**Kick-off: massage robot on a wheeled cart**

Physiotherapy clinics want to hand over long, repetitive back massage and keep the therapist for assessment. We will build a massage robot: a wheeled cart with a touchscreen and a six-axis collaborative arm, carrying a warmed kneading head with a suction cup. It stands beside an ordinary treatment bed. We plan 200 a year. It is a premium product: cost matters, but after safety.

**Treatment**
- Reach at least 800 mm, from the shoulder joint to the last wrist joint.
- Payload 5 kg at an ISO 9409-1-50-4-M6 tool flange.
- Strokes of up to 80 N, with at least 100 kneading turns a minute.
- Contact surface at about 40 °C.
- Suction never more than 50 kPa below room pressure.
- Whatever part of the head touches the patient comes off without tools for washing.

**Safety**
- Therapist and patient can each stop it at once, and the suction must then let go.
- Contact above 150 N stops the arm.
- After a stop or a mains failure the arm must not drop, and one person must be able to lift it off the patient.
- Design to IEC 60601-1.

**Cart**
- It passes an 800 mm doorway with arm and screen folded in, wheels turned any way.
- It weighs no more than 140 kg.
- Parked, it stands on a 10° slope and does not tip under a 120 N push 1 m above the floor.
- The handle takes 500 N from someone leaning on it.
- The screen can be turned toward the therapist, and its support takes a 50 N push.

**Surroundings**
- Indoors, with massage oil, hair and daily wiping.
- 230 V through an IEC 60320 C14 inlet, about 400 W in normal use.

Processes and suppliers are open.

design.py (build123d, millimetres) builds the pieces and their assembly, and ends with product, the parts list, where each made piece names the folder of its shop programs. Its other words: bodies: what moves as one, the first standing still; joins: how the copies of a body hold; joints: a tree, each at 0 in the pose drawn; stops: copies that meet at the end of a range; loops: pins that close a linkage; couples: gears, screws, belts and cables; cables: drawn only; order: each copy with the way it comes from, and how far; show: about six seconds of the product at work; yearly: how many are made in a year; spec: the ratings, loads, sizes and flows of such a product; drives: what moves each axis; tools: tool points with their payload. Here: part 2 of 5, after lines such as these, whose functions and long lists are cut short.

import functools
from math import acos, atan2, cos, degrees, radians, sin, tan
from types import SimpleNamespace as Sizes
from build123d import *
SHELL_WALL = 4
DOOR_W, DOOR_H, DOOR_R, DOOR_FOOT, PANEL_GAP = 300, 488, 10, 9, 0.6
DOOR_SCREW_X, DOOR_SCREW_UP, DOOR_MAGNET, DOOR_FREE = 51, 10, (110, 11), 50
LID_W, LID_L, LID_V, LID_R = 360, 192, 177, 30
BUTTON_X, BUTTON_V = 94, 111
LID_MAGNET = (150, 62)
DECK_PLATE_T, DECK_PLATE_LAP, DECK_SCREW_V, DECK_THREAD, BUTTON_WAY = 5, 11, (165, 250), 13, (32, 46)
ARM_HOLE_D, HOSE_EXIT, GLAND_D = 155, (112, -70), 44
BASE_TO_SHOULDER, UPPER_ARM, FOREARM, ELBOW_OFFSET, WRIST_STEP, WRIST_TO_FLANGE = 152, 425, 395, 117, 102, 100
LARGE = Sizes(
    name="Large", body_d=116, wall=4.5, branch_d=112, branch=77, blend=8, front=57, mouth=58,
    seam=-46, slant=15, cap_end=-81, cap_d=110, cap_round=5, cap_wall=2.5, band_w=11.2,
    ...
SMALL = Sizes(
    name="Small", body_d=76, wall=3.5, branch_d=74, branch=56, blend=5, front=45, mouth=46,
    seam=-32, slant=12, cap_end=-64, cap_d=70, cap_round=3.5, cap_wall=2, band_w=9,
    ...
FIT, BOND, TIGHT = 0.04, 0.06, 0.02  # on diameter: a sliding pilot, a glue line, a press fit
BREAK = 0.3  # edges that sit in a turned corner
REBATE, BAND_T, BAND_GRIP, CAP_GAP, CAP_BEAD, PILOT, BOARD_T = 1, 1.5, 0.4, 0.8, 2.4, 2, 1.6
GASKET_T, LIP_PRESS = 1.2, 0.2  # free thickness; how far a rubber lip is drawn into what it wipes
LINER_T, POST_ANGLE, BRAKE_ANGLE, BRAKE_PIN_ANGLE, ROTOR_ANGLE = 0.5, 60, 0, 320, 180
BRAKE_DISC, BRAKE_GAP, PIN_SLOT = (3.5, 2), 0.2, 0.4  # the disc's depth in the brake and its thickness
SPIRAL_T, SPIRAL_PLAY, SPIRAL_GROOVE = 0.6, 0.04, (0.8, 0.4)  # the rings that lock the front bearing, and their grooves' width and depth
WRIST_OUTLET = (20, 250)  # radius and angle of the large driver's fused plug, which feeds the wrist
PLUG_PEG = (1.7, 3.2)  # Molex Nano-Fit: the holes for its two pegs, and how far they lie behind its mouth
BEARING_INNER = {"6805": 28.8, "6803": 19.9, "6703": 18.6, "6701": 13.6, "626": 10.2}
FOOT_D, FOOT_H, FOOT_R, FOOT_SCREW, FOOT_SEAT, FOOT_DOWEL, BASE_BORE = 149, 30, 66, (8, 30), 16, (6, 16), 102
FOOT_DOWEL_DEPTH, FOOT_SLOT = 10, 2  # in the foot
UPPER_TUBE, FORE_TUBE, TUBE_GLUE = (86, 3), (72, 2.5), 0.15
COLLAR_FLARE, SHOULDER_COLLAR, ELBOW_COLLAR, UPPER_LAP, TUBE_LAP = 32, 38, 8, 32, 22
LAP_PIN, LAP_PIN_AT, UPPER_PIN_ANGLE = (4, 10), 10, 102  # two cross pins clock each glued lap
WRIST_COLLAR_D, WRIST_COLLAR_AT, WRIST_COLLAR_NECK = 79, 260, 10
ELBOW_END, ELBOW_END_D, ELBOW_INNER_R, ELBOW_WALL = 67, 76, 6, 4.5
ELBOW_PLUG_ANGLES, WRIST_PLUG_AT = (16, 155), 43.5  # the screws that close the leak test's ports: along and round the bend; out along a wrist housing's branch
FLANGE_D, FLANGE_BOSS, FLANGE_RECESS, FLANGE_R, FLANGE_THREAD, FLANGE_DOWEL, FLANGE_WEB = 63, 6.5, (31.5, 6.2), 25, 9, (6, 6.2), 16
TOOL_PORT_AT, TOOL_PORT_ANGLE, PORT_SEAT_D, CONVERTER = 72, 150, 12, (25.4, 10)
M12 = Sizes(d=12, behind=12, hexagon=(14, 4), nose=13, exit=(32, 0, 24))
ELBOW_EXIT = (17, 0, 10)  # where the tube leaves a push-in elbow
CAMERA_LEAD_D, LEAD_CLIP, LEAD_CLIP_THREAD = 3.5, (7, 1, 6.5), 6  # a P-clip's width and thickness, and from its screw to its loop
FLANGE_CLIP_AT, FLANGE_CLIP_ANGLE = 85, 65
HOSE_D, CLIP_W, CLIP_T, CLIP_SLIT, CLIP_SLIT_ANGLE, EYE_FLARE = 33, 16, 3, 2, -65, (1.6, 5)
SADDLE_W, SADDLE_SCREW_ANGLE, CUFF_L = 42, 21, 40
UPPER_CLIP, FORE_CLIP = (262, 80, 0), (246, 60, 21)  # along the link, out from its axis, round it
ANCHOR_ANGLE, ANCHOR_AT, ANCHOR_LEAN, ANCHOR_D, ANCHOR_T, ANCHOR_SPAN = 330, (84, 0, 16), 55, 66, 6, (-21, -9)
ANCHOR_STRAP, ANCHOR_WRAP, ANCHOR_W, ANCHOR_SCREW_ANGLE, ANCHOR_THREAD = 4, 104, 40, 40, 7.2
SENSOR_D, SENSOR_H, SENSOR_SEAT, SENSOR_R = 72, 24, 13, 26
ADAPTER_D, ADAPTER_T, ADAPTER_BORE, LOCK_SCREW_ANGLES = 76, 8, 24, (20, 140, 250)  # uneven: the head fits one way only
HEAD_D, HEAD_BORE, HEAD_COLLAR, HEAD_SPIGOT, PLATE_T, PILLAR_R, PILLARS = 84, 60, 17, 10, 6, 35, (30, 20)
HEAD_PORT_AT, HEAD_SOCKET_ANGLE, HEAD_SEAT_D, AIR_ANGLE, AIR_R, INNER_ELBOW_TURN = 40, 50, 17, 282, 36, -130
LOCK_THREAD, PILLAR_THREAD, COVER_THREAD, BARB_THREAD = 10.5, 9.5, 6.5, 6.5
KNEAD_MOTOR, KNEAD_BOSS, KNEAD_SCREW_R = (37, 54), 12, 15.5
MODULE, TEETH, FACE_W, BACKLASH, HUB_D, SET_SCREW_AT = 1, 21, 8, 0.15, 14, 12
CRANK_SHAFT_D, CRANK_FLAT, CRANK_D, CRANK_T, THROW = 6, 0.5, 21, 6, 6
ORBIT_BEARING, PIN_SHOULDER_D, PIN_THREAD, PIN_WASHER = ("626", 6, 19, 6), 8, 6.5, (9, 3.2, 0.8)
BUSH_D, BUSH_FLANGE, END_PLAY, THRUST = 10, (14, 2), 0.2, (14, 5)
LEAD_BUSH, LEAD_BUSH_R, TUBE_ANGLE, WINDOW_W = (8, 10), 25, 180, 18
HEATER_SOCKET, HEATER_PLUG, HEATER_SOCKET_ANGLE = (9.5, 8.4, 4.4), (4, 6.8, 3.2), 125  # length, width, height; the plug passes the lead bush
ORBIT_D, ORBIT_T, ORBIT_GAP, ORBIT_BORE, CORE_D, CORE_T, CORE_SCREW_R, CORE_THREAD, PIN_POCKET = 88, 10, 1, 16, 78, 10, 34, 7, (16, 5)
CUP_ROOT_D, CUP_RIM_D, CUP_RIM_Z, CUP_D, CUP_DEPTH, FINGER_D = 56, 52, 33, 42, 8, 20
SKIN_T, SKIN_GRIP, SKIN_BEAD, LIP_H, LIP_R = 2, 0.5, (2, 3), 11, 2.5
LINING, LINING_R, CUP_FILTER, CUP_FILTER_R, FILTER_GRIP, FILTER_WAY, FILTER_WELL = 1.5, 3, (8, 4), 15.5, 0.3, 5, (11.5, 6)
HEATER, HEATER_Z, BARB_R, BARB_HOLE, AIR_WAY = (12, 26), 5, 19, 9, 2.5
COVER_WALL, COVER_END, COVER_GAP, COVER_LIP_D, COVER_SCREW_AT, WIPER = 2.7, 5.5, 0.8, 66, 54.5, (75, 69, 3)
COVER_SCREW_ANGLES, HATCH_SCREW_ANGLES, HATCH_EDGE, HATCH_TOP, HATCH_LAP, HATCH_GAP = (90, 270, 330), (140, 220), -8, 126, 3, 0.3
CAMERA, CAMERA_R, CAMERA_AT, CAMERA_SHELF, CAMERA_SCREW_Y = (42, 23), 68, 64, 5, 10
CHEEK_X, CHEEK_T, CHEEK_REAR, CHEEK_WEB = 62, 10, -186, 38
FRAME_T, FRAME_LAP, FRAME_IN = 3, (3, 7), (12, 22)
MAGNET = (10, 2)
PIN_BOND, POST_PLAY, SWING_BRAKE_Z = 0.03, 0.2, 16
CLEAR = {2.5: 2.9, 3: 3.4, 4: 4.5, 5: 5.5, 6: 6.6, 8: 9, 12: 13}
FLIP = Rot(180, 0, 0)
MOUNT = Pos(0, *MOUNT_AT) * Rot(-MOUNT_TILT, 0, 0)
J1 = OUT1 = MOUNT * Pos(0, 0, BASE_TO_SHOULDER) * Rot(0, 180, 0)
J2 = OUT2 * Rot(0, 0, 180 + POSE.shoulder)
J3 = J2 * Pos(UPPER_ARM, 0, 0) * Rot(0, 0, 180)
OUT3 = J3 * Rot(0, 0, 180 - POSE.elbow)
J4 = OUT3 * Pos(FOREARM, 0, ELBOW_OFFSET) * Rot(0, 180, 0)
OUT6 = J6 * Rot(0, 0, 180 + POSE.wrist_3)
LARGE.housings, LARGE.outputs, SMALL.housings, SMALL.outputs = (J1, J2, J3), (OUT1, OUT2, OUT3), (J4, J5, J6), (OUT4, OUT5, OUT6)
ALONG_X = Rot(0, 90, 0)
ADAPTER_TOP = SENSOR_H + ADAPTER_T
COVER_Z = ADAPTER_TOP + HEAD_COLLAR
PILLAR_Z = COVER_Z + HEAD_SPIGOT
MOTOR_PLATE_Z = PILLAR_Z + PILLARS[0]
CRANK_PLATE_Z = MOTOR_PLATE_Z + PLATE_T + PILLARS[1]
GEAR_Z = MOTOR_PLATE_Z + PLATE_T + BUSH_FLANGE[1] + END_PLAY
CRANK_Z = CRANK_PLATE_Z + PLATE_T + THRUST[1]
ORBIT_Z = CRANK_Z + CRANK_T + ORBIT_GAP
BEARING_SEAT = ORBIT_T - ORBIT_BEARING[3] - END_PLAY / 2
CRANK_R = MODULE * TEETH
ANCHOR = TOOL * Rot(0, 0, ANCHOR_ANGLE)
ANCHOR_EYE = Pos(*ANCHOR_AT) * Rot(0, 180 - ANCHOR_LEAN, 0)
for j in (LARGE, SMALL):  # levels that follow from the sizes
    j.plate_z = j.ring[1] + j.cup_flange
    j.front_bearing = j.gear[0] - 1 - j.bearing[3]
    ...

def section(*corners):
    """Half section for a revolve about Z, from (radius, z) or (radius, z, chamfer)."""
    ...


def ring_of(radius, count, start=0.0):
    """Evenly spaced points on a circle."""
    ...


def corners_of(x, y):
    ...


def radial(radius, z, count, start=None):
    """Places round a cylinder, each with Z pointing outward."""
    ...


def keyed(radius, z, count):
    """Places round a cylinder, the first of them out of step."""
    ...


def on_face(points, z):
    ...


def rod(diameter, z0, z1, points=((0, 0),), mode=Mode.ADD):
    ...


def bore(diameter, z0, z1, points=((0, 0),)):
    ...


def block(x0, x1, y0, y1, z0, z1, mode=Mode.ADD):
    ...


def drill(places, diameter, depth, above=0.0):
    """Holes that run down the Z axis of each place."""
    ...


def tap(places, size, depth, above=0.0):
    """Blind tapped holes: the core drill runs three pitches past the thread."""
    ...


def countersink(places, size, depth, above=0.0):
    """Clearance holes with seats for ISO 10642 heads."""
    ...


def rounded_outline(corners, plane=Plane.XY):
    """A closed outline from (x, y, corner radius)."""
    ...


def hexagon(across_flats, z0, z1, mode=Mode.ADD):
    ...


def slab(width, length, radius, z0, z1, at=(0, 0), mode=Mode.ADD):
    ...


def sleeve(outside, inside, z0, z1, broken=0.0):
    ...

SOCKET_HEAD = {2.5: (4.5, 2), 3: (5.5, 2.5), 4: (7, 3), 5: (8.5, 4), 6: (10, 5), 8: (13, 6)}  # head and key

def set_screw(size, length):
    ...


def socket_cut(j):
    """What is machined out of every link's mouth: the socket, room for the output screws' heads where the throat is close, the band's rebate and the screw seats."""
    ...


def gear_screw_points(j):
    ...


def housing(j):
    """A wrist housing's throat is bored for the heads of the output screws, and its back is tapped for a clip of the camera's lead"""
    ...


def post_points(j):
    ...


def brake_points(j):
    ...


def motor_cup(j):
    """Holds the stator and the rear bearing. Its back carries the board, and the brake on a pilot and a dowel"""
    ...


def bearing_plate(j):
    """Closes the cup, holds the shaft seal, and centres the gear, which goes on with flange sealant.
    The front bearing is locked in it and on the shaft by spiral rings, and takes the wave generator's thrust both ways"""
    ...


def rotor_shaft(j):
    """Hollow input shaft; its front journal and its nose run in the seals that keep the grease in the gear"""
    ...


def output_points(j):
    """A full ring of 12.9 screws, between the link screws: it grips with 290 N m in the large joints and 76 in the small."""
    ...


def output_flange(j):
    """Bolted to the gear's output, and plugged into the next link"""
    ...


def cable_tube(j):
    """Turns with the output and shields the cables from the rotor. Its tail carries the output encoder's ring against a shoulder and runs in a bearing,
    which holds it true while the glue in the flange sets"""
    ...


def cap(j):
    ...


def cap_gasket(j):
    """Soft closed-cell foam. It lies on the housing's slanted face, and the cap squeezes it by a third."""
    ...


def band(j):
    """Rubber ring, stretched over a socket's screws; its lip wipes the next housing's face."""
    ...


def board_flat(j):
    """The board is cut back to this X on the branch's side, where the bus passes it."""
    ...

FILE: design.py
def plug_pegs(j):
    """Of the power plugs on the wrist's pair."""
    inward = lambda radius, angle: Rot(0, 0, -angle) * Pos(radius + PLUG_PEG[1], 0)
    plugs = [inward(*WRIST_OUTLET)] if j is LARGE else [inward(j.tube_plugs[0], 180 - j.tube_plugs[1]), Pos(j.branch_plugs[0] - PLUG_PEG[1], -j.branch_plugs[1])]
    return [tuple((plug * Pos(0, side * SMALL.bus_pitch / 2)).position)[:2] for plug in plugs for side in (-1, 1)]


def driver_board(j):
    """Servo driver; its parts face the cap"""
    with BuildPart() as board:
        rod(j.board[0], 0, BOARD_T)
        block(board_flat(j), j.board[0], -j.board[0], j.board[0], 0, BOARD_T, Mode.SUBTRACT)
        bore(j.board[1], 0, BOARD_T)
        bore(j.post_screw + 0.2, 0, BOARD_T, post_points(j))
        bore(PLUG_PEG[0], 0, BOARD_T, plug_pegs(j))
    return board.part


def make_large_housing(): return housing(LARGE)
def make_small_housing(): return housing(SMALL)
def make_large_motor_cup(): return motor_cup(LARGE)
def make_small_motor_cup(): return motor_cup(SMALL)
def make_large_bearing_plate(): return bearing_plate(LARGE)
def make_small_bearing_plate(): return bearing_plate(SMALL)
def make_large_rotor_shaft(): return rotor_shaft(LARGE)
def make_small_rotor_shaft(): return rotor_shaft(SMALL)
def make_large_output_flange(): return output_flange(LARGE)
def make_small_output_flange(): return output_flange(SMALL)
def make_large_cable_tube(): return cable_tube(LARGE)
def make_small_cable_tube(): return cable_tube(SMALL)
def make_large_cap(): return cap(LARGE)
def make_small_cap(): return cap(SMALL)
def make_large_cap_gasket(): return cap_gasket(LARGE)
def make_small_cap_gasket(): return cap_gasket(SMALL)
def make_large_band(): return band(LARGE)
def make_small_band(): return band(SMALL)
def make_large_driver_board(): return driver_board(LARGE)
def make_small_driver_board(): return driver_board(SMALL)


# ---------------------------------------------------------------- bought units of a joint
def stator(j):
    outside, inside, z0, z1 = j.stator[0] / 2, j.stator[1] / 2, *j.stator[2:]
    with BuildPart() as part:
        revolve(section((inside, z0, 1), (outside, z0, 0.3), (outside, z1 - 4), (outside - 2, z1 - 4), (outside - 2, z1, 1.5), (inside, z1, 1)), Axis.Z)
    return part.part


def rotor(j):
    return sleeve(j.rotor[0], j.rotor[1] + BOND, *j.rotor[2:], BREAK)


def ball_track(bearing, play):
    radius, width = BEARING_INNER[bearing[0]] / 2 + play, bearing[3]
    ridge = min(0.15 * width, 0.04 * BEARING_INNER[bearing[0]])
    return [(radius, 0), (radius, 0.35 * width), (radius + ridge, width / 2), (radius, 0.65 * width), (radius, width)]


def inner_ring(bearing):
    with BuildPart() as ring:
        revolve(section((bearing[1] / 2, 0, BREAK), *ball_track(bearing, 0), (bearing[1] / 2, bearing[3], BREAK)), Axis.Z)
    return ring.part


def outer_ring(bearing):
    with BuildPart() as ring:
        revolve(section((bearing[2] / 2, 0, BREAK), *ball_track(bearing, 0.03), (bearing[2] / 2, bearing[3], BREAK)), Axis.Z)
    return ring.part


def shaft_ring(j):
    groove = j.bearing[1] - 2 * SPIRAL_GROOVE[1]
    return sleeve(groove + 2 * j.spiral_walls[0], groove, j.shaft_ring, j.shaft_ring + SPIRAL_T)


def bore_ring(j):
    groove = j.bearing[2] + 2 * SPIRAL_GROOVE[1]
    return sleeve(groove, groove - 2 * j.spiral_walls[1], j.bore_ring, j.bore_ring + SPIRAL_T)


def shaft_seal(shaft, outside, width):
    """Its lip faces the grease, which lies toward +Z."""
    lip, case = shaft / 2 - LIP_PRESS, outside / 2
    with BuildPart() as seal:
        revolve(section((lip + 0.8, 0), (case, 0, BREAK), (case, width, BREAK), (case - 1, width), (case - 1, 1), (lip + 1.5, 1), (lip + 0.8, width - 0.6), (lip, width - 0.8)), Axis.Z)
    return seal.part


def liner(j):
    """The bus twists in it without chafing; it is slit to go round the plugged leads and to curl up, and a barb and a collar keep it in the cable tube."""
    outside, low, top = (j.tube[1] - FIT) / 2, j.tube_end - END_PLAY, j.flange_web
    inside, flare = outside - LINER_T, j.tail[1] / 2 - 0.1
    nose = low - 1.5
    with BuildPart() as part:
        revolve(section((inside, nose, BREAK), (outside, nose), (flare, low - LINER_T), (flare, low), (outside, low), (outside, top), (flare, top), (flare, top + LINER_T), (inside, top + LINER_T, BREAK)), Axis.Z)
        block(0, flare + 1, -LINER_T, LINER_T, nose, top + 1, Mode.SUBTRACT)
    return part.part


def wave_spring(j):
    """Three waves, at their working height; the waves' flanks are straight"""
    (strip, height), outside = j.spring[:2], j.bearing[2] - 1
    slope = degrees(atan2(height - 0.7 * strip, outside / 2))
    with BuildPart() as flank:
        extrude(rounded_outline([(0, 0, 0), *[(*ring_of(outside, 1, angle)[0], 0) for angle in (-30, 30)]]), amount=height, both=True)
        with Locations(Rot(slope, 0, 0)):
            Box(2 * outside, 2 * outside, strip, mode=Mode.INTERSECT)
    with BuildPart() as spring:
        with Locations(*[Pos(0, 0, height / 2) * Rot(0, 0, 120 * k) for k in range(3)]):
            add([flank.part, flank.part.mirror(Plane.XZ).moved(Rot(0, 0, 60))])
        add(sleeve(outside, outside - 3.5, 0, height), mode=Mode.INTERSECT)
    return spring.part


def race(j, play):
    """The outer face of the gear's output, with the crossed rollers' vee."""
    radius, middle = j.output_d / 2 - FIT / 2 + play, (j.gear[0] + 4 + j.gear[1]) / 2
    return [(radius, middle - 2.5), (radius + 2.5, middle), (radius, middle + 2.5)]


def gear_case(j):
    back, top = j.gear
    inside = race(j, 0.04)[0][0]
    with BuildPart() as case:
        revolve(section((j.pilot_d / 2, back, 0.5), (j.gear_d / 2, back, 0.5), (j.gear_d / 2, top, 0.5), (inside, top), *race(j, 0.04)[::-1], (inside, back + 3), (j.pilot_d / 2, back + 3)), Axis.Z)
        bore(CLEAR[j.gear_screw[0]], back, top, gear_screw_points(j))
    return case.part


def gear_output(j):
    outside, low, cup = race(j, 0)[0][0], j.gear[0] + 4, j.wave_d / 2 + 0.5
    with BuildPart() as output:
        revolve(section((cup, low), (outside, low), *race(j, 0), (outside, j.mouth, 0.5), (j.nose[0] / 2 + 1, j.mouth), (j.nose[0] / 2 + 1, j.nose_top),
                        (j.nose[1] / 2, j.nose_top), (j.nose[1] / 2, j.nose_seal_z, BREAK), (cup, j.nose_seal_z)), Axis.Z)
        bore(j.output_screw[0], j.mouth - 10, j.mouth, output_points(j))
    return output.part


def d_bore(j, z0, z1, flat_from, flat_to, play=-TIGHT):
    """A bore that sits on the rotor shaft, keyed by its flat."""
    with BuildPart() as hole:
        radius = (j.shaft_d + play) / 2
        revolve(section((0, z0), (radius + BREAK, z0), (radius, z0 + BREAK), (radius, z1 - BREAK), (radius + BREAK, z1), (0, z1)), Axis.Z)
        block(j.shaft_d / 2 - j.flat, j.shaft_d, -j.shaft_d, j.shaft_d, flat_from, flat_to, Mode.SUBTRACT)
    return hole.part


def wave_generator(j):
    with BuildPart() as wave:
        rod(j.shaft_d + 7, j.wave_seat, j.shaft_top)
        rod(j.wave_d, j.shaft_top - j.wave_d / 5, j.shaft_top)
        add(d_bore(j, j.wave_seat, j.shaft_top, j.wave_seat + 2, j.shaft_top), mode=Mode.SUBTRACT)
    return wave.part


def pin_slot(j, z0, z1):
    """The brake's dowel fits it closely round the axis, and is free toward the pilot."""
    with BuildSketch(Plane.XY.offset(z0)) as slot:
        with PolarLocations(j.brake[2], 1, BRAKE_PIN_ANGLE):
            SlotCenterToCenter(PIN_SLOT, j.brake_pin[0] + TIGHT)
    extrude(slot.sketch, amount=z1 - z0, mode=Mode.SUBTRACT)


def brake_body(j):
    """It sits on the cup's pilot, and centres the encoder head on its own."""
    back, (depth, thick) = j.cup_back[0], BRAKE_DISC
    outside, hole, recess, pilot = j.brake[0] / 2, j.shaft_d / 2 + 3, j.brake_pilot / 2, (j.encoder_pilot - FIT) / 2
    floor, step = back - PILOT - END_PLAY, j.brake_z + PILOT + END_PLAY
    with BuildPart() as body:
        revolve(section((hole, j.brake_z), (pilot, j.brake_z, BREAK), (pilot, step), (outside, step), (outside, back), (recess, back, 0.5), (recess, floor), (hole, floor)), Axis.Z)
        bore(2 * j.brake[2] - 5, back - depth - thick - BRAKE_GAP, back - depth + BRAKE_GAP)
        bore(CLEAR[j.brake_screw[0]], j.brake_z, back, brake_points(j))
        pin_slot(j, j.brake_z, back)
    return body.part


def brake_disc(j):
    """Its hub slides onto the shaft's flat, and the encoder's ring keeps it against the shoulder."""
    back, (depth, thick) = j.cup_back[0], BRAKE_DISC
    with BuildPart() as part:
        rod(j.shaft_d + 5, j.brake_z - 1, back)
        rod(2 * j.brake[2] - 6, back - depth - thick, back - depth)
        add(d_bore(j, j.brake_z - 1, back, j.brake_z - 1, back - 2, TIGHT), mode=Mode.SUBTRACT)
    return part.part


def ring_screw_at(j, seat):
    """The set screw of an encoder's ring, with its tip at this radius."""
    return radial(seat + j.ring_screw[1], j.encoder[1] / 2, 1, 0)[0]


def encoder_ring(j, shaft):
    with BuildPart() as ring:
        rod(2 * j.brake[2] - 8, 0, j.encoder[1])
        bore(shaft + TIGHT, 0, j.encoder[1])
        drill([ring_screw_at(j, 0)], j.ring_screw[0], 0, above=j.brake[2])
    return ring.part


def encoder_head(j):
    """Read heads round both rings on one carrier, which sits on the brake's pilot and dowel and is held by its screws; the cable tube's thin bearing is bonded into its back."""
    back, inside, rim = j.tail_z + 1, j.brake[2] - 3.5, j.brake_z + PILOT
    with BuildPart() as head:
        revolve(section((0, back), (j.encoder[0] / 2, back), (j.encoder[0] / 2, rim), (j.encoder_pilot / 2, rim, BREAK), (j.encoder_pilot / 2, j.brake_z), (0, j.brake_z)), Axis.Z)
        pin_slot(j, j.cup_back[0] + j.brake_pin_seat - j.brake_pin[1] - 1, j.brake_z)
        rod(j.tail[2] + 4, j.tail_z, back)
        bore(2 * inside, j.tail_z + j.tail[3], j.brake_z)
        bore(j.tail[2] + PIN_BOND, j.tail_z, j.brake_z)
        bore(CLEAR[j.brake_screw[0]], back, j.brake_z, brake_points(j))
        bore(SOCKET_HEAD[j.brake_screw[0]][0] + 0.4, back, brake_screw_z(j), brake_points(j))
    return head.part


def brake_screw_z(j):
    return j.cup_back[1] - 1 - j.brake_screw[1]


# ================================================================ arm: base, links, tool flange and hose clips
BASE_H = BASE_TO_SHOULDER - LARGE.mouth
FOOT_SCREWS, FOOT_DOWELS = ring_of(FOOT_R, 4, 45), ring_of(FOOT_R, 2)


def foot_slot():
    with BuildSketch() as slot:
        with Locations(FOOT_DOWELS[1]):
            SlotCenterToCenter(FOOT_SLOT, FOOT_DOWEL[0] + TIGHT)
    return slot.sketch


def make_arm_base():
    """Four M8 on a 132 mm circle and two dowels, one in a hole and one in a radial slot"""
    j = LARGE
    neck, floor = j.branch_d / 2, BASE_H - j.socket
    with BuildPart() as base:
        revolve(section((BASE_BORE / 2, 0, 0.5), (FOOT_D / 2, 0, 0.5), (FOOT_D / 2, FOOT_H, 1), (neck, FOOT_H, 2), (neck, BASE_H), (j.throat_d / 2, BASE_H),
                        (j.throat_d / 2, floor - 5), (BASE_BORE / 2, floor - 12)), Axis.Z)
        add(socket_cut(j).moved(MOUNT.inverse() * OUT1), mode=Mode.SUBTRACT)
        bore(CLEAR[FOOT_SCREW[0]], 0, FOOT_H, FOOT_SCREWS)
        bore(SOCKET_HEAD[FOOT_SCREW[0]][0] + 0.5, FOOT_SEAT, FOOT_H, FOOT_SCREWS)
        bore(FOOT_DOWEL[0] + TIGHT, 0, FOOT_DOWEL_DEPTH, FOOT_DOWELS[:1])
        extrude(foot_slot(), amount=FOOT_DOWEL_DEPTH, mode=Mode.SUBTRACT)
    return base.part


def spigot_screws(j):
    """The link screws' holes in a collar, whose shoulder is at z = 0 and whose spigot points down."""
    return [Rot(0, 180, 0) * place for place in keyed((j.socket_d - FIT) / 2, j.link_at, j.screws)]


WRIST_COLLAR_L = FOREARM - SMALL.branch - WRIST_COLLAR_AT
UPPER_TUBE_SPAN = (LARGE.branch + SHOULDER_COLLAR + COLLAR_FLARE - UPPER_LAP, UPPER_ARM - LARGE.branch - ELBOW_COLLAR - COLLAR_FLARE + UPPER_LAP)
FORE_TUBE_SPAN = (ELBOW_END, WRIST_COLLAR_AT + TUBE_LAP)
UPPER_TUBE_AT, FORE_TUBE_AT = J2 * Pos(UPPER_TUBE_SPAN[0], 0, 0) * ALONG_X, OUT3 * Pos(FORE_TUBE_SPAN[0], 0, ELBOW_OFFSET) * ALONG_X
COLLARS = [frame * Pos(j.branch, 0, 0) * ALONG_X for frame, j in ((J2, LARGE), (J3, LARGE), (J4, SMALL))]
# the outer ends of the cross pins, lap by lap from the shoulder to the wrist
LAP_PINS = [[tube * place for place in radial(radius, z, 2, angle)] for tube, radius, z, angle in (
    (UPPER_TUBE_AT, UPPER_TUBE[0] / 2 + 6.5, LAP_PIN_AT, UPPER_PIN_ANGLE), (UPPER_TUBE_AT, UPPER_TUBE[0] / 2 + 6.5, UPPER_TUBE_SPAN[1] - UPPER_TUBE_SPAN[0] - LAP_PIN_AT, UPPER_PIN_ANGLE),
    (FORE_TUBE_AT, FORE_TUBE[0] / 2, LAP_PIN_AT, 0), (FORE_TUBE_AT, WRIST_COLLAR_D / 2, FORE_TUBE_SPAN[1] - FORE_TUBE_SPAN[0] - LAP_PIN_AT, 0))]


def lap_pins(frame, *laps):
    """The cross pins of these laps, in a piece's own frame."""
    return [frame.inverse() * place for lap in laps for place in LAP_PINS[lap]]


def pin_holes(places):
    drill(places, LAP_PIN[0] + TIGHT, LAP_PIN[1], above=5)


def collar(j, outside, tube, tube_seat, pins):
    """Joins a tube to a housing's branch; outside is its outer line from the shoulder on."""
    spigot, throat, length = (j.socket_d - FIT) / 2, j.throat_d / 2, outside[-1][1]
    lap, inside = tube[0] / 2 + TUBE_GLUE, tube[0] / 2 - tube[1]
    end = 0.5 - j.socket
    hollow = [(inside, tube_seat - 3), (throat, tube_seat - 3 - abs(throat - inside))] if throat > inside else [(inside, 4 + inside - throat), (throat, 4)]
    with BuildPart() as part:
        revolve(section((throat, end, 0.5), (spigot, end, 0.8), (spigot, 0), *outside, (lap, length, 0.4), (lap, tube_seat), (inside, tube_seat), *hollow), Axis.Z)
        drill(spigot_screws(j), j.link_screw[0], spigot - throat + 1)
        pin_holes(pins)
    return part.part


def upper_collar(straight, lap):
    wide, thin = LARGE.branch_d / 2 - 0.5, UPPER_TUBE[0] / 2 + 1.5
    flare = [(thin + (wide - thin) * (1 - k / 4) ** 1.7, straight + COLLAR_FLARE * k / 4) for k in range(5)]
    return collar(LARGE, [(wide, 0, 0.6), *flare], UPPER_TUBE, straight + COLLAR_FLARE - UPPER_LAP, lap_pins(COLLARS[lap], lap))


def make_shoulder_collar(): return upper_collar(SHOULDER_COLLAR, 0)
def make_elbow_collar(): return upper_collar(ELBOW_COLLAR, 1)


def make_wrist_collar():
    neck, wide = SMALL.branch_d / 2, WRIST_COLLAR_D / 2
    return collar(SMALL, [(neck, 0, 1.2), (neck, WRIST_COLLAR_NECK), (wide - 1, WRIST_COLLAR_NECK + 2), (wide, WRIST_COLLAR_L - 12), (wide, WRIST_COLLAR_L - 2), (wide - 2, WRIST_COLLAR_L)],
                  FORE_TUBE, WRIST_COLLAR_L - TUBE_LAP, lap_pins(COLLARS[2], 3))


def saddle_holes():
    return [Pos(0, 0, UPPER_CLIP[0] - UPPER_TUBE_SPAN[0]) * Rot(0, 0, 90 + UPPER_CLIP[2]) * place * Pos(0, 0, -CLIP_T) for place in SADDLE_SCREWS]


def make_upper_arm_tube():
    with BuildPart() as tube:
        add(sleeve(UPPER_TUBE[0], UPPER_TUBE[0] - 2 * UPPER_TUBE[1], 0, UPPER_TUBE_SPAN[1] - UPPER_TUBE_SPAN[0], BREAK))
        drill(saddle_holes(), 3, UPPER_TUBE[1] + 1)
        pin_holes(lap_pins(UPPER_TUBE_AT, 0, 1))
    return tube.part


def make_forearm_tube():
    with BuildPart() as tube:
        add(sleeve(FORE_TUBE[0], FORE_TUBE[0] - 2 * FORE_TUBE[1], 0, FORE_TUBE_SPAN[1] - FORE_TUBE_SPAN[0], BREAK))
        pin_holes(lap_pins(FORE_TUBE_AT, 2, 3))
    return tube.part


ELBOW_PIVOT = (LARGE.branch_d / 2 + ELBOW_INNER_R, ELBOW_OFFSET - ELBOW_END_D / 2 - ELBOW_INNER_R)
ELBOW_SPIGOT_D = FORE_TUBE[0] - 2 * (FORE_TUBE[1] + TUBE_GLUE)
ELBOW_THROAT_D = ELBOW_SPIGOT_D - 2 * ELBOW_WALL


@functools.cache
def elbow_bend(wall=0.0):
    """A quarter turn that narrows from the joint's diameter to the forearm's."""
    wide, narrow, steps = LARGE.branch_d / 2, ELBOW_END_D / 2, 6
    rings = []
    for k in range(steps + 1):
        share = k / steps
        radius = wide + (narrow - wide) * share * share * (3 - 2 * share)
        with BuildSketch(Plane(Pos(ELBOW_PIVOT[0], 0, ELBOW_PIVOT[1]) * Rot(0, 90 * share, 0) * Pos(-ELBOW_INNER_R - radius, 0, 0))) as ring:
            Circle(radius - wall)
        rings.append(ring.sketch)
    with BuildPart() as bend:
        loft(rings)
    return bend.part


def elbow_plug():
    """A place on the outside of the bend, square to it."""
    (along, around), wide = ELBOW_PLUG_ANGLES, LARGE.branch_d / 2
    near = Pos(ELBOW_PIVOT[0], 0, ELBOW_PIVOT[1]) * Rot(0, along, 0) * Pos(-ELBOW_INNER_R - wide, 0, 0) * radial(wide, 0, 1, around)[0]
    skin = elbow_bend().faces().sort_by(SortBy.AREA)[-1]
    point = skin.closest_points(near.position)[0]
    return Plane(origin=point, z_dir=skin.normal_at(point)).location


ELBOW_PLUG = elbow_plug()


def elbow_body(stock=0.0, on_ends=0.0):
    with BuildPart() as body:
        add(elbow_bend())
        rod(LARGE.branch_d, LARGE.mouth - on_ends, ELBOW_PIVOT[1])
        spigot, tip = ELBOW_SPIGOT_D / 2 + stock, ELBOW_END + TUBE_LAP + on_ends
        end = section((0, ELBOW_PIVOT[0]), (ELBOW_END_D / 2, ELBOW_PIVOT[0]), (ELBOW_END_D / 2, ELBOW_END + stock), (spigot, ELBOW_END + 1.2 * stock), (spigot, tip, 0.8), (0, tip))
        revolve(end.moved(Pos(0, 0, ELBOW_OFFSET) * ALONG_X), Axis((0, 0, ELBOW_OFFSET), (1, 0, 0)))
    return body.part


def elbow_room(stock=0.0, past=1.0):
    j = LARGE
    floor, throat, inside = j.mouth + j.socket, j.throat_d / 2, ELBOW_END_D / 2 - ELBOW_WALL
    with BuildPart() as room:
        add(elbow_bend(ELBOW_WALL))
        # the socket's floor is a ledge that runs on into the bend
        revolve(section((throat, floor), (j.branch_d, floor), (j.branch_d, floor + 12), (throat + 8, floor + 12), (throat, floor + 4.5)), Axis.Z, mode=Mode.SUBTRACT)
        mouth = j.socket_d / 2 - stock if stock else throat
        revolve(section((0, j.mouth - past), (mouth, j.mouth - past), (mouth, floor - stock - 0.5), (throat - 0.01, floor - stock), (throat - 0.01, floor + 6), (0, floor + 6)), Axis.Z)
        tip = ELBOW_END + TUBE_LAP + past
        end = section((0, ELBOW_PIVOT[0]), (inside, ELBOW_PIVOT[0]), (ELBOW_THROAT_D / 2, ELBOW_PIVOT[0] + 2), (ELBOW_THROAT_D / 2, tip), (0, tip))
        revolve(end.moved(Pos(0, 0, ELBOW_OFFSET) * ALONG_X), Axis((0, 0, ELBOW_OFFSET), (1, 0, 0)))
    return room.part


def make_forearm_elbow():
    with BuildPart() as elbow:
        add(elbow_body())
        add(elbow_room(), mode=Mode.SUBTRACT)
        add(socket_cut(LARGE), mode=Mode.SUBTRACT)
        pin_holes(lap_pins(OUT3, 2))
        drill([ELBOW_PLUG], 4, ELBOW_WALL + 1, above=1)
    return elbow.part


FLANGE_SCREWS, FLANGE_DOWEL_AT = ring_of(FLANGE_R, 4, 45), (FLANGE_R, 0)
TOOL_PORT = radial(SMALL.branch_d / 2 - 1, TOOL_PORT_AT, 1, TOOL_PORT_ANGLE)[0]
FLANGE_CLIP = radial(SMALL.branch_d / 2, FLANGE_CLIP_AT, 1, FLANGE_CLIP_ANGLE)[0]
ANCHOR_SCREWS = [radial(SMALL.branch_d / 2 + ANCHOR_STRAP, sum(ANCHOR_SPAN) / 2, 1, side * ANCHOR_SCREW_ANGLE)[0] for side in (-1, 1)]
ANCHOR_HOLES = [OUT6.inverse() * ANCHOR * place * Pos(0, 0, -ANCHOR_STRAP) for place in ANCHOR_SCREWS]


def make_tool_flange():
    """ISO 9409-1-50-4-M6, with an M8 tool socket in its side"""
    j, face = SMALL, WRIST_TO_FLANGE
    outside, boss, recess, throat = j.branch_d / 2, FLANGE_D / 2, FLANGE_RECESS[0] / 2, j.throat_d / 2
    with BuildPart() as flange:
        revolve(section((throat, j.mouth), (outside, j.mouth), (outside, face - FLANGE_BOSS, 2), (boss, face - FLANGE_BOSS), (boss, face, 1), (recess, face, 0.5),
                        (recess, face - FLANGE_RECESS[1]), (0, face - FLANGE_RECESS[1]), (0, face - FLANGE_WEB), (throat, face - FLANGE_WEB)), Axis.Z)
        add(socket_cut(j), mode=Mode.SUBTRACT)
        tap(on_face(FLANGE_SCREWS, face), 6, FLANGE_THREAD)
        drill(on_face([FLANGE_DOWEL_AT], face), *FLANGE_DOWEL)
        drill([TOOL_PORT], 8, 12)
        drill([TOOL_PORT], PORT_SEAT_D, 0, above=2)
        tap(ANCHOR_HOLES, 4, ANCHOR_THREAD)
        tap([FLANGE_CLIP], 3, LEAD_CLIP_THREAD, above=1)
    return flange.part


def round_socket(size):
    across_flats, height = size.hexagon
    with BuildPart() as socket:
        rod(size.d, -size.behind, size.nose)
        hexagon(across_flats, 0, height)
    return socket.part


def angled_plug(size):
    """In the frame of its socket."""
    (reach, _, level), r, foot, neck = size.exit, size.d / 2, size.hexagon[1], size.nose + 2
    with BuildPart() as plug:
        revolve(section((r, foot), (r + 1, foot, BREAK), (r + 1, neck, BREAK), (r + 0.6, neck), (r + 0.6, level + r + 1, 1), (0, level + r + 1), (0, size.nose), (r, size.nose)), Axis.Z)
        with Locations(Pos(reach / 2, 0, level) * ALONG_X):
            Cone(r + 0.4, r - 0.6, reach)
    return plug.part


CLIP_LOOP = Pos(0, LEAD_CLIP[2], LEAD_CLIP[1] + CAMERA_LEAD_D / 2) * ALONG_X


def lead_clip():
    """P-clip; its screw stands at the origin, and the lead runs along X."""
    (width, thick, reach), loop = LEAD_CLIP, CLIP_LOOP.position.Z
    with BuildPart() as clip:
        rod(width, 0, thick)
        block(-width / 2, width / 2, 0, reach, 0, thick)
        with Locations(CLIP_LOOP):
            Cylinder(loop, width)
        drill([CLIP_LOOP], CAMERA_LEAD_D, width, width)
        bore(CLEAR[3], 0, thick)
    return clip.part


def tool_converter():
    with BuildPart() as converter:
        slab(CONVERTER[0], CONVERTER[0], 1, -CONVERTER[1], 0)
    return converter.part


def make_hose_bracket():
    """A saddle on the tool flange with an eye for the hose's gland"""
    (low, top), seat = ANCHOR_SPAN, SMALL.branch_d / 2
    stem = (ANCHOR_AT[2] - low) / sin(radians(ANCHOR_LEAN))
    with BuildPart() as bracket:
        revolve(section((0, low), (seat + ANCHOR_STRAP, low), (seat + ANCHOR_STRAP, top), (0, top)).moved(Rot(0, 0, -ANCHOR_WRAP / 2)), Axis.Z, ANCHOR_WRAP)
        block(seat / 2, (ANCHOR_EYE * Pos(stem, 0)).position.X + ANCHOR_T / 2, -ANCHOR_W / 2, ANCHOR_W / 2, low, top)
        bore(2 * seat, low, top)
        with BuildSketch(Plane(ANCHOR_EYE)):
            Rectangle(stem - 1, ANCHOR_W, align=(Align.MIN, Align.CENTER))
            Circle(ANCHOR_D / 2)
            Circle(GLAND_D / 2 + 0.2, mode=Mode.SUBTRACT)
        extrude(amount=-ANCHOR_T)
        drill(ANCHOR_SCREWS, CLEAR[4], ANCHOR_STRAP + 1)
    return bracket.part


CLIP_LUG = Rot(0, 0, 180 + CLIP_SLIT_ANGLE)
CLIP_SCREW = CLIP_LUG * Pos(-FORE_TUBE[0] / 2 - CLIP_T - 4.5, CLIP_SLIT / 2 + 4, 0) * Rot(-90, 0, 0)
SADDLE_SCREWS = [radial(UPPER_TUBE[0] / 2 + CLIP_T, 0, 1, side * SADDLE_SCREW_ANGLE)[0] for side in (-1, 1)]


def hose_eye(reach, length):
    """The ring in which the hose slides, on its stem; its mouths flare, so that the hose's ribs don't catch."""
    (flare, run), hole, end = EYE_FLARE, HOSE_D / 2 + 1, length / 2
    rod(2 * (hole + CLIP_T), -end, end, [(reach, 0)])
    block(0, reach, -8, 8, -CLIP_W / 2, CLIP_W / 2)
    way_through = section((0, -end), (hole + flare, -end), (hole, run - end), (hole, end - run), (hole + flare, end), (0, end))
    revolve(way_through.moved(Pos(reach, 0)), Axis((reach, 0, 0), (0, 0, 1)), mode=Mode.SUBTRACT)


def make_upper_hose_clip():
    """A saddle that is screwed to the tube."""
    with BuildPart() as clip:
        rod(UPPER_TUBE[0] + 2 * CLIP_T, -CLIP_W / 2, CLIP_W / 2)
        block(0, UPPER_TUBE[0], -SADDLE_W / 2, SADDLE_W / 2, -CLIP_W, CLIP_W, Mode.INTERSECT)
        hose_eye(UPPER_CLIP[1], CLIP_W)
        bore(UPPER_TUBE[0], -CLIP_W, CLIP_W)
        drill(SADDLE_SCREWS, CLEAR[3], CLIP_T + 1)
    return clip.part


def make_forearm_hose_clip():
    """A slit collar round the tube."""
    strap = FORE_TUBE[0] / 2 + CLIP_T
    with BuildPart() as clip:
        rod(2 * strap, -CLIP_W / 2, CLIP_W / 2)
        hose_eye(FORE_CLIP[1], CUFF_L)
        with Locations(CLIP_LUG):
            block(-strap - 10, 0, -CLIP_SLIT / 2 - 8, CLIP_SLIT / 2 + 4, -CLIP_W / 2, CLIP_W / 2)
            block(-strap - 11, 0, -CLIP_SLIT / 2, CLIP_SLIT / 2, -CLIP_W, CLIP_W, Mode.SUBTRACT)
        bore(FORE_TUBE[0] + 0.1, -CLIP_W, CLIP_W)
        drill([CLIP_SCREW], 3.3, 5)
        drill([CLIP_SCREW], 2.3, 15)
    return clip.part


UPPER_CLIP_AT = J2 * Pos(UPPER_CLIP[0], 0, 0) * ALONG_X * Rot(0, 0, 90 + UPPER_CLIP[2])
FORE_CLIP_AT = OUT3 * Pos(FORE_CLIP[0], 0, ELBOW_OFFSET) * ALONG_X * Rot(0, 0, 90 + FORE_CLIP[2])


# ================================================================ kneading head
PILLAR_POINTS, CRANK_POINTS = ring_of(PILLAR_R, 3, 60), ring_of(CRANK_R, 3)
SENSOR_POINTS, KNEAD_SCREWS, CORE_SCREWS = ring_of(SENSOR_R, 4), ring_of(KNEAD_SCREW_R, 3, 60), ring_of(CORE_SCREW_R, 3, 60)
LEAD_BUSH_AT, BARB_AT, CUP_FILTER_AT = (ring_of(radius, 1, TUBE_ANGLE)[0] for radius in (LEAD_BUSH_R, BARB_R, CUP_FILTER_R))
CUP_FLOOR = CUP_RIM_Z - CUP_DEPTH
CORE_FLOOR, CORE_CUP_D, CORE_FINGER_D, FILTER_SEAT = CUP_FLOOR - LINING, CUP_D + 2 * LINING, FINGER_D - 2 * LINING, CUP_FLOOR - CUP_FILTER[1] - 1
COVER_D = HEAD_D + 0.6 + 2 * COVER_WALL
COVER_HOLES = [radial(HEAD_D / 2, COVER_SCREW_AT, 1, angle)[0] for angle in COVER_SCREW_ANGLES]
HATCH_FOOT_HOLES, HATCH_TOP_HOLES = ([radial(HEAD_D / 2, z, 1, angle)[0] for angle in HATCH_SCREW_ANGLES] for z in (COVER_SCREW_AT, PLATE_T / 2))
COVER_SCREWS, HATCH_SCREWS = ([place * Pos(0, 0, (COVER_D - HEAD_D) / 2 - 0.1) for place in holes]
                              for holes in (COVER_HOLES, HATCH_FOOT_HOLES + [Pos(0, 0, CRANK_PLATE_Z) * place for place in HATCH_TOP_HOLES]))
HEATER_SOCKET_AT = Rot(0, 0, HEATER_SOCKET_ANGLE) * Pos(PILLAR_R, 0, PILLAR_Z + HEATER_SOCKET[2] / 2) * Rot(0, 0, 90)
LOCK_SCREWS, LOCK_HOLES = ([radial(radius, SENSOR_H + ADAPTER_T / 2, 1, angle)[0] for angle in LOCK_SCREW_ANGLES] for radius in (COVER_D / 2 - 0.1, (ADAPTER_D - FIT) / 2))
HEAD_PORT, AIR_PORT = (radial(COVER_D / 2 - 1, HEAD_PORT_AT, 1, angle)[0] for angle in (HEAD_SOCKET_ANGLE, AIR_ANGLE))
BLEED_AT, BASE_PORT = radial(HEAD_BORE / 2, HEAD_PORT_AT, 1, AIR_ANGLE)[0] * FLIP, Rot(0, 0, AIR_ANGLE) * Pos(AIR_R, 0, PILLAR_Z)
PORT_DEPTH = (COVER_D - HEAD_BORE) / 2

GEAR_L = CRANK_PLATE_Z - BUSH_FLANGE[1] - END_PLAY - GEAR_Z


def force_sensor():
    with BuildPart() as sensor:
        revolve(section((0, -4), ((FLANGE_RECESS[0] - FIT) / 2, -4, 0.5), ((FLANGE_RECESS[0] - FIT) / 2, 0), (SENSOR_D / 2, 0, 1), (SENSOR_D / 2, 16), (SENSOR_D / 2 - 2, 16),
                        (SENSOR_D / 2 - 2, 17), ((SENSOR_D - FIT) / 2, 17), ((SENSOR_D - FIT) / 2, SENSOR_H, 0.5), (0, SENSOR_H)), Axis.Z)
        bore(CLEAR[6], 0, SENSOR_H, FLANGE_SCREWS)
        bore(11, SENSOR_SEAT, SENSOR_H, FLANGE_SCREWS)
        bore(FLANGE_DOWEL[0] + 0.1, 0, 7, [FLANGE_DOWEL_AT])
        bore(4, SENSOR_H - 8, SENSOR_H, SENSOR_POINTS)
    return sensor.part


def make_head_adapter():
    """It stays on the sensor, and the head slips over it."""
    low, outside = SENSOR_H - PILOT, (ADAPTER_D - FIT) / 2
    with BuildPart() as adapter:
        revolve(section((ADAPTER_BORE / 2, SENSOR_H), (SENSOR_D / 2, SENSOR_H), (SENSOR_D / 2, low, 0.5), (outside, low, 0.3), (outside, ADAPTER_TOP, 0.8), (ADAPTER_BORE / 2, ADAPTER_TOP, 0.5)), Axis.Z)
        bore(CLEAR[4], SENSOR_H, ADAPTER_TOP, SENSOR_POINTS)
        tap(LOCK_HOLES, 4, LOCK_THREAD)
    return adapter.part


def make_head_base():
    """The head is built and tested on it, and comes off the arm with three screws, a plug and a push-in tube."""
    low, hole, seat, outside, spigot = SENSOR_H - PILOT, HEAD_BORE / 2, ADAPTER_D / 2, COVER_D / 2, HEAD_D / 2
    with BuildPart() as base:
        revolve(section((hole, ADAPTER_TOP), (seat, ADAPTER_TOP), (seat, low, 0.5), (outside, low, 0.5), (outside, COVER_Z), (spigot, COVER_Z), (spigot, PILLAR_Z, 0.8), (hole, PILLAR_Z, 0.5)), Axis.Z)
        countersink(LOCK_SCREWS, 4, outside - seat + 0.5, above=1)
        tap(on_face(PILLAR_POINTS, PILLAR_Z), 4, PILLAR_THREAD)
        tap(COVER_HOLES + HATCH_FOOT_HOLES, 3, COVER_THREAD)
        drill([HEAD_PORT], HEAD_SEAT_D, 0, above=2)
        drill([AIR_PORT], PORT_SEAT_D, 0, above=2)
        drill([HEAD_PORT], M12.d, PORT_DEPTH)
        drill([AIR_PORT], 5, PORT_DEPTH)
        tap([BASE_PORT], 5, BARB_THREAD)
        drill([BASE_PORT], AIR_WAY, PILLAR_Z - HEAD_PORT_AT)
    return base.part


def air_elbow():
    """Its sealing ring seats on z = 0, and its body swivels."""
    reach, _, level = ELBOW_EXIT
    with BuildPart() as elbow:
        revolve(section((0, -4), (2.5, -4, 0.4), (2.5, 0), (3.8, 0), (3.8, 4), (4.8, 4), (4.8, level + 5, 1), (0, level + 5)), Axis.Z)
        hexagon(8, 0, 3.5)
        with Locations(Pos(reach / 2, 0, level) * ALONG_X):
            Cylinder(4.4, reach)
        bore(AIR_WAY, -4, level + 1)
        drill([Pos(*ELBOW_EXIT) * ALONG_X], 4, reach + 2)
    return elbow.part


def bleed_nozzle():
    """It lets the cup go within seconds of the pump's stopping, even if the trap's filter is blocked."""
    with BuildPart() as nozzle:
        add(set_screw(5, 4))
        bore(0.3, -4, 0)
    return nozzle.part


def gear_plate():
    """What the plates above and below the gears have in common."""
    rod(HEAD_D, 0, PLATE_T)
    bore(BUSH_D, 0, PLATE_T, CRANK_POINTS)
    bore(CLEAR[4], 0, PLATE_T, PILLAR_POINTS)


def make_motor_plate():
    with BuildPart() as plate:
        gear_plate()
        bore(KNEAD_BOSS + FIT, 0, PLATE_T)
        bore(LEAD_BUSH[1], 0, PLATE_T, [LEAD_BUSH_AT])
        countersink(on_face(KNEAD_SCREWS, PLATE_T), 3, PLATE_T)
    return plate.part


def plate_window():
    """The suction tube and the heater's leads swing in it as the tip orbits."""
    with BuildSketch() as window:
        with PolarLocations(CRANK_R / 2, 3, TUBE_ANGLE):
            SlotCenterToCenter(CRANK_R, WINDOW_W)
    return window.sketch


def make_crank_plate():
    with BuildPart() as plate:
        gear_plate()
        extrude(plate_window(), amount=PLATE_T, mode=Mode.SUBTRACT)
        tap(HATCH_TOP_HOLES, 3, COVER_THREAD)
    return plate.part


def lead_bush():
    """Slit, with a barb that catches under the plate."""
    inside, outside, under = LEAD_BUSH[0] / 2, (LEAD_BUSH[1] - FIT) / 2, -PLATE_T - END_PLAY
    with BuildPart() as bush:
        revolve(section((inside, under - 1.5), (outside - 0.2, under - 1.5), (outside + 0.4, under), (outside, under), (outside, 0), (outside + 0.8, 0), (outside + 0.8, 1), (inside, 1, BREAK)), Axis.Z)
        for turn in (0, 90):
            with Locations(Rot(0, 0, turn)):
                block(-LEAD_BUSH[1], LEAD_BUSH[1], -0.5, 0.5, under - 1.5, -0.5, Mode.SUBTRACT)
    return bush.part


def kneading_motor():
    with BuildPart() as motor:
        rod(KNEAD_MOTOR[0], -24, 0)
        rod(KNEAD_MOTOR[0] - 2, -KNEAD_MOTOR[1], -24)
        rod(KNEAD_BOSS, 0, PLATE_T - 1)
        bore(CRANK_SHAFT_D + 0.05, -10, PLATE_T)
        bore(CRANK_SHAFT_D + 4, -12.1, -9.9)
        bore(3, -6, 0, KNEAD_SCREWS)
    return motor.part


def kneading_motor_shaft():
    with BuildPart() as shaft:
        rod(CRANK_SHAFT_D - TIGHT, -10, PLATE_T + PILLARS[1] - 1)
        rod(CRANK_SHAFT_D + 3.8, -12, -10)
        block(CRANK_SHAFT_D / 2 - CRANK_FLAT, CRANK_SHAFT_D, -4, 4, PLATE_T + 4, 40, Mode.SUBTRACT)
    return shaft.part


def gear_outline():
    """Involute teeth of 20 degrees, one of them on the X axis."""
    pitch = MODULE * TEETH / 2
    base, tip, root = pitch * cos(radians(20)), pitch + MODULE, pitch - 1.25 * MODULE
    roll = lambda r: degrees(tan(acos(base / r)) - acos(base / r))
    half = lambda r: 90 / TEETH - degrees(BACKLASH / 2 / pitch) + roll(pitch) - roll(max(r, base))
    spot = lambda r, angle: ring_of(r, 1, angle)[0]
    radii = [base + (tip - base) * k / 4 for k in range(5)]
    with BuildSketch() as sketch:
        with BuildLine():
            for k in range(TEETH):
                middle = 360 * k / TEETH
                for side in (-1, 1):
                    Line(spot(root, middle + side * half(base)), spot(base, middle + side * half(base)))
                    Spline(*[spot(r, middle + side * half(r)) for r in radii])
                ThreePointArc(spot(tip, middle - half(tip)), spot(tip, middle), spot(tip, middle + half(tip)))
                ThreePointArc(spot(root, middle + half(base)), spot(root, middle + 180 / TEETH), spot(root, middle + 360 / TEETH - half(base)))
        make_face()
    return sketch.sketch


def make_kneading_gear():
    """Its set screw stands over the middle of a tooth; with all four set screws pointing one way the cranks are in step."""
    with BuildPart() as gear:
        extrude(gear_outline(), amount=FACE_W)
        revolve(section((0, FACE_W), (HUB_D / 2, FACE_W), (HUB_D / 2, GEAR_L, 0.5), (0, GEAR_L)), Axis.Z)
        bore(CRANK_SHAFT_D, 0, GEAR_L)
        drill(radial(HUB_D / 2, SET_SCREW_AT, 1, 0), 3, HUB_D / 2)
    return gear.part


CRANK_L = CRANK_Z - MOTOR_PLATE_Z - 1
CRANK_FLAT_SPAN = (GEAR_Z + SET_SCREW_AT - CRANK_Z - 3.5, GEAR_Z + SET_SCREW_AT - CRANK_Z + 3.5)
PIN_SHOULDER = CRANK_T + ORBIT_GAP + BEARING_SEAT
PIN_D, PIN_TOP = ORBIT_BEARING[1] - TIGHT / 2, PIN_SHOULDER + ORBIT_BEARING[3] - BREAK


def crank_blank():
    shaft = (CRANK_SHAFT_D - 0.03) / 2
    with BuildPart() as blank:
        revolve(section((0, -CRANK_L), (shaft, -CRANK_L, 0.5), (shaft, 0), (CRANK_D / 2, 0, 0.3), (CRANK_D / 2, PIN_TOP), (0, PIN_TOP)), Axis.Z)
    return blank.part


def make_crank():
    """Its pin ends just inside the ball bearing, so that screw and washer clamp the inner ring against the shoulder."""
    pin = section((0, CRANK_T), (PIN_SHOULDER_D / 2, CRANK_T), (PIN_SHOULDER_D / 2, PIN_SHOULDER), (PIN_D / 2, PIN_SHOULDER), (PIN_D / 2, PIN_TOP, BREAK), (0, PIN_TOP))
    with BuildPart() as crank:
        add(crank_blank())
        split(bisect_by=Plane.XY.offset(CRANK_T), keep=Keep.BOTTOM)
        revolve(pin.moved(Pos(THROW, 0)), Axis((THROW, 0, 0), (0, 0, 1)))
        tap([Pos(THROW, 0, PIN_TOP)], 3, PIN_THREAD)
        block(CRANK_SHAFT_D / 2 - CRANK_FLAT, CRANK_SHAFT_D, -4, 4, *CRANK_FLAT_SPAN, Mode.SUBTRACT)
    return crank.part


def thrust_race():
    outside, inside, high = THRUST[0] / 2, CRANK_SHAFT_D / 2 + 0.01, THRUST[1] / 2 - 0.02
    with BuildPart() as race:
        revolve(section((inside, 0, 0.2), (outside, 0, 0.2), (outside, high - 1), (outside - 1, high - 1), (outside - 1, high), (inside + 1, high), (inside + 1, high - 1), (inside, high - 1)), Axis.Z)
    return race.part


def make_orbit_plate():
    """It runs on three ball bearings, which lie between its shoulders and the tip's core; they are bonded in while they sit on the cranks, so that none binds.
    It covers the wiper all round its orbit, and no hole crosses the lip's track."""
    seat = (ORBIT_BEARING[2] + BOND) / 2
    pocket = section((0, 0), (ORBIT_BORE / 2, 0), (ORBIT_BORE / 2, BEARING_SEAT), (seat, BEARING_SEAT), (seat, ORBIT_T - BREAK), (seat + BREAK, ORBIT_T), (0, ORBIT_T))
    with BuildPart() as plate:
        rod(ORBIT_D, 0, ORBIT_T)
        chamfer(plate.edges().filter_by(GeomType.CIRCLE), 0.5)
        for place in on_face(CRANK_POINTS, 0):
            revolve(pocket.moved(place), Axis(place), mode=Mode.SUBTRACT)
        bore(HEATER[0], 0, ORBIT_T)
        bore(BARB_HOLE, 0, ORBIT_T, [BARB_AT])
        tap(on_face(CORE_SCREWS, ORBIT_T), 3, CORE_THREAD)
    return plate.part


def tip_shape():
    """Flange with a rebate for the skin's bead, the cup's outside, and the round finger that stands in its middle."""
    finger, flange = CORE_FINGER_D / 2, CORE_D / 2
    with BuildSketch(Plane.XZ) as half:
        with BuildLine():
            Polyline((0, CUP_RIM_Z + finger), (0, 0), (flange - SKIN_BEAD[0], 0), (flange - SKIN_BEAD[0], SKIN_BEAD[1]), (flange, SKIN_BEAD[1]), (flange, CORE_T),
                     (CUP_ROOT_D / 2, CORE_T), (CUP_RIM_D / 2, CUP_RIM_Z), (finger, CUP_RIM_Z))
            RadiusArc((finger, CUP_RIM_Z), (0, CUP_RIM_Z + finger), -finger)
        make_face()
    with BuildPart() as shape:
        revolve(half.sketch, Axis.Z)
    return shape.part


def make_tip_core():
    """It carries and warms the skin; the suction draws the flesh into the cup and over the finger."""
    with BuildPart() as core:
        add(tip_shape())
        add(sleeve(CORE_CUP_D, CORE_FINGER_D, CORE_FLOOR, CUP_RIM_Z), mode=Mode.SUBTRACT)
        bore(FILTER_WELL[0], CORE_FLOOR - FILTER_WELL[1], CORE_FLOOR, [CUP_FILTER_AT])
        bore(HEATER[0], 0, HEATER_Z + HEATER[1])
        bore(PIN_POCKET[0], 0, PIN_POCKET[1], CRANK_POINTS)
        tap([Pos(*BARB_AT) * FLIP], 5, BARB_THREAD)
        bore(AIR_WAY, 0, CORE_FLOOR, [BARB_AT])
        countersink(on_face(CORE_SCREWS, CORE_T), 3, CORE_T)
    return core.part


def skin_section():
    flange, root, rim = (diameter / 2 - SKIN_GRIP for diameter in (CORE_D, CUP_ROOT_D, CUP_RIM_D))
    shoulder, top, bead, finger, core = CORE_T + SKIN_T, CUP_RIM_Z + LIP_H, flange - SKIN_BEAD[0], FINGER_D / 2, CORE_FINGER_D / 2
    outside = [(flange + SKIN_T, 0, 0), (flange + SKIN_T, shoulder, SKIN_T), (root + SKIN_T, shoulder, SKIN_T), (rim + SKIN_T, top, LIP_R), (CUP_D / 2 + 0.5, top, LIP_R),
               (CUP_D / 2, CUP_FLOOR, LINING_R), (finger, CUP_FLOOR, LINING_R), (finger, CUP_RIM_Z, 0)]
    inside = [(core, CUP_RIM_Z, 0), (core, CORE_FLOOR, LINING_R), (CORE_CUP_D / 2, CORE_FLOOR, LINING_R), (CORE_CUP_D / 2, CUP_RIM_Z, 0), (rim, CUP_RIM_Z, 0), (root, CORE_T, 0),
              (flange, CORE_T, 0), (flange, SKIN_BEAD[1], 0), (bead, SKIN_BEAD[1], 0.5), (bead, 0, 0)]
    with BuildSketch(Plane.XZ) as half:
        with Locations((0, CUP_RIM_Z)):
            Circle(finger)
            Circle(core, mode=Mode.SUBTRACT)
            Rectangle(finger, finger, align=Align.MIN, mode=Mode.INTERSECT)
        add(rounded_outline(outside + inside))
    return half.sketch


def make_tip_skin():
    """All that touches the patient: it covers lip, cup and finger, and is pulled off with its filter to be washed. It is moulded under size, and its bead hooks under the core's flange.
    The filter's socket hangs free in its well, so the vacuum also holds the lining down; if the filter clogs, venting lifts the lining and the cup still lets go."""
    with BuildPart() as skin:
        revolve(skin_section(), Axis.Z)
        rod(CUP_FILTER[0] + 2 * LINING - FILTER_GRIP, FILTER_SEAT - LINING, CUP_FLOOR - LINING / 3, [CUP_FILTER_AT])
        bore(CUP_FILTER[0] - FILTER_GRIP, FILTER_SEAT, CUP_RIM_Z, [CUP_FILTER_AT])
        bore(FILTER_WAY, FILTER_SEAT - LINING, FILTER_SEAT, [CUP_FILTER_AT])
    return skin.part


def heater_socket():
    """Its mouth is at x = 0."""
    (length, width, height), (deep, wide, high) = HEATER_SOCKET, HEATER_PLUG
    with BuildPart() as socket:
        block(-length, 0, -width / 2, width / 2, -height / 2, height / 2)
        block(1 - deep, 0, -wide / 2, wide / 2, -high / 2, high / 2, Mode.SUBTRACT)
    return socket.part


def heater_plug():
    deep, wide, high = HEATER_PLUG
    with BuildPart() as plug:
        block(1 - deep, 1, -wide / 2, wide / 2, -high / 2, high / 2)
    return plug.part


def hose_barb():
    """Its sealing ring seats on z = 0."""
    with BuildPart() as barb:
        revolve(section((0, -5), (2.5, -5, 0.4), (2.5, 0), (1.4, 0), (1.4, 6), (1.8, 6), (1.3, 10), (0, 10)), Axis.Z)
        hexagon(7, 0, 3)
        bore(2, -5, 10)
    return barb.part


CAMERA_SCREWS = [(CAMERA_R, -CAMERA_SCREW_Y), (CAMERA_R, CAMERA_SCREW_Y)]


def hatch_shape(gap):
    """The side of the cover that faces away from the camera, with a half lap at its top and along both edges."""
    outside, lap = COVER_D / 2 + gap, COVER_D / 2 - COVER_WALL / 2 + HATCH_GAP / 2 - gap
    with BuildPart() as shape:
        for radii, less in (((outside, lap), 0), ((outside, COVER_D / 2 - COVER_WALL - gap), HATCH_LAP)):
            with BuildSketch(Plane.XY.offset(COVER_Z - gap)):
                Circle(radii[0])
                Circle(radii[1], mode=Mode.SUBTRACT)
                split(bisect_by=Plane.YZ.offset(HATCH_EDGE - less + gap), keep=Keep.BOTTOM)
            extrude(amount=HATCH_TOP - less - COVER_Z + 2 * gap)
    return shape.part


def make_head_cover():
    outside, top = COVER_D / 2, ORBIT_Z - COVER_GAP
    with BuildPart() as cover:
        revolve(section((0, COVER_Z), (outside, COVER_Z, BREAK), (outside, top, 2), (0, top)), Axis.Z)
        slab(CAMERA_R - 24, 30, 4, CAMERA_AT - CAMERA_SHELF, CAMERA_AT, ((CAMERA_R + 36) / 2, 0))
        bore(COVER_D - 2 * COVER_WALL, COVER_Z, top - COVER_END)
        bore(COVER_LIP_D, COVER_Z, top)
        add(sleeve(*WIPER[:2], top - WIPER[2], top), mode=Mode.SUBTRACT)
        add(hatch_shape(HATCH_GAP), mode=Mode.SUBTRACT)
        countersink(COVER_SCREWS, 3, COVER_WALL + 1, above=1)
        bore(CLEAR[3], CAMERA_AT - CAMERA_SHELF, CAMERA_AT, CAMERA_SCREWS)
    return cover.part


def make_head_hatch():
    """It goes on last. The tip's core comes with its tube and leads on; through this opening they are drawn down the lead bush, and plugged in on the head's base."""
    with BuildPart() as hatch:
        add(hatch_shape(0))
        countersink(HATCH_SCREWS, 3, COVER_WALL + 1, above=1)
    return hatch.part


def head_wiper():
    """Its lip runs on the back of the orbit plate: hair and oil stay out, and the gears' grease stays in."""
    outside, inside, tip = WIPER[0] / 2, WIPER[1] / 2, COVER_GAP + 2 * LIP_PRESS
    with BuildPart() as wiper:
        revolve(section((inside, -WIPER[2]), (outside, -WIPER[2]), (outside, -1.5), (inside + 1, -1.5), (outside - 0.4, tip), (outside - 1, tip), (inside, -1.2)), Axis.Z)
    return wiper.part


def depth_camera():
    with BuildPart() as camera:
        slab(CAMERA[0], CAMERA[0], 8, 0, CAMERA[1])
        bore(9, CAMERA[1] - 1, CAMERA[1], [(0, -9), (0, 9)])
        bore(3, 0, 5, [(0, -CAMERA_SCREW_Y), (0, CAMERA_SCREW_Y)])
    return camera.part


# ================================================================ cart: door, lid and grip
DOOR_SCREWS = [(x, DOOR_SCREW_UP - DOOR_H / 2) for x in (-DOOR_SCREW_X, DOOR_SCREW_X)]
DOOR_MAGNETS = [(x, DOOR_H / 2 - DOOR_FREE - DOOR_MAGNET[1]) for x in (-DOOR_MAGNET[0], DOOR_MAGNET[0])]
LID_MAGNETS = corners_of(*LID_MAGNET)
BUTTONS = [(x, BUTTON_V - LID_V) for x in (-BUTTON_X, 0, BUTTON_X)]
DECK_SCREWS = [(x, v - LID_V) for x in (-CHEEK_X, CHEEK_X) for v in DECK_SCREW_V]


def make_door():
    with BuildPart() as door:
        slab(DOOR_W, DOOR_H, DOOR_R, -SHELL_WALL, 0)
        countersink(on_face(DOOR_SCREWS, 0), 3, SHELL_WALL)
        bore(MAGNET[0] + 0.1, -SHELL_WALL, MAGNET[1] - SHELL_WALL, DOOR_MAGNETS)
    return door.part


def make_door_frame():
    """Bonded behind the opening. It ends below the door's top edge: a push there tips the door's foot out"""
    with BuildPart() as frame:
        slab(DOOR_W + 2 * FRAME_LAP[0], DOOR_H + FRAME_LAP[1] - DOOR_FREE, DOOR_R, 0, FRAME_T, (0, -(FRAME_LAP[1] + DOOR_FREE) / 2))
        slab(DOOR_W - 2 * FRAME_IN[0], DOOR_H - 2 * FRAME_IN[1] - DOOR_FREE, DOOR_R, 0, FRAME_T, (0, -DOOR_FREE / 2), Mode.SUBTRACT)
        bore(3, 0, FRAME_T, DOOR_SCREWS)
    return frame.part
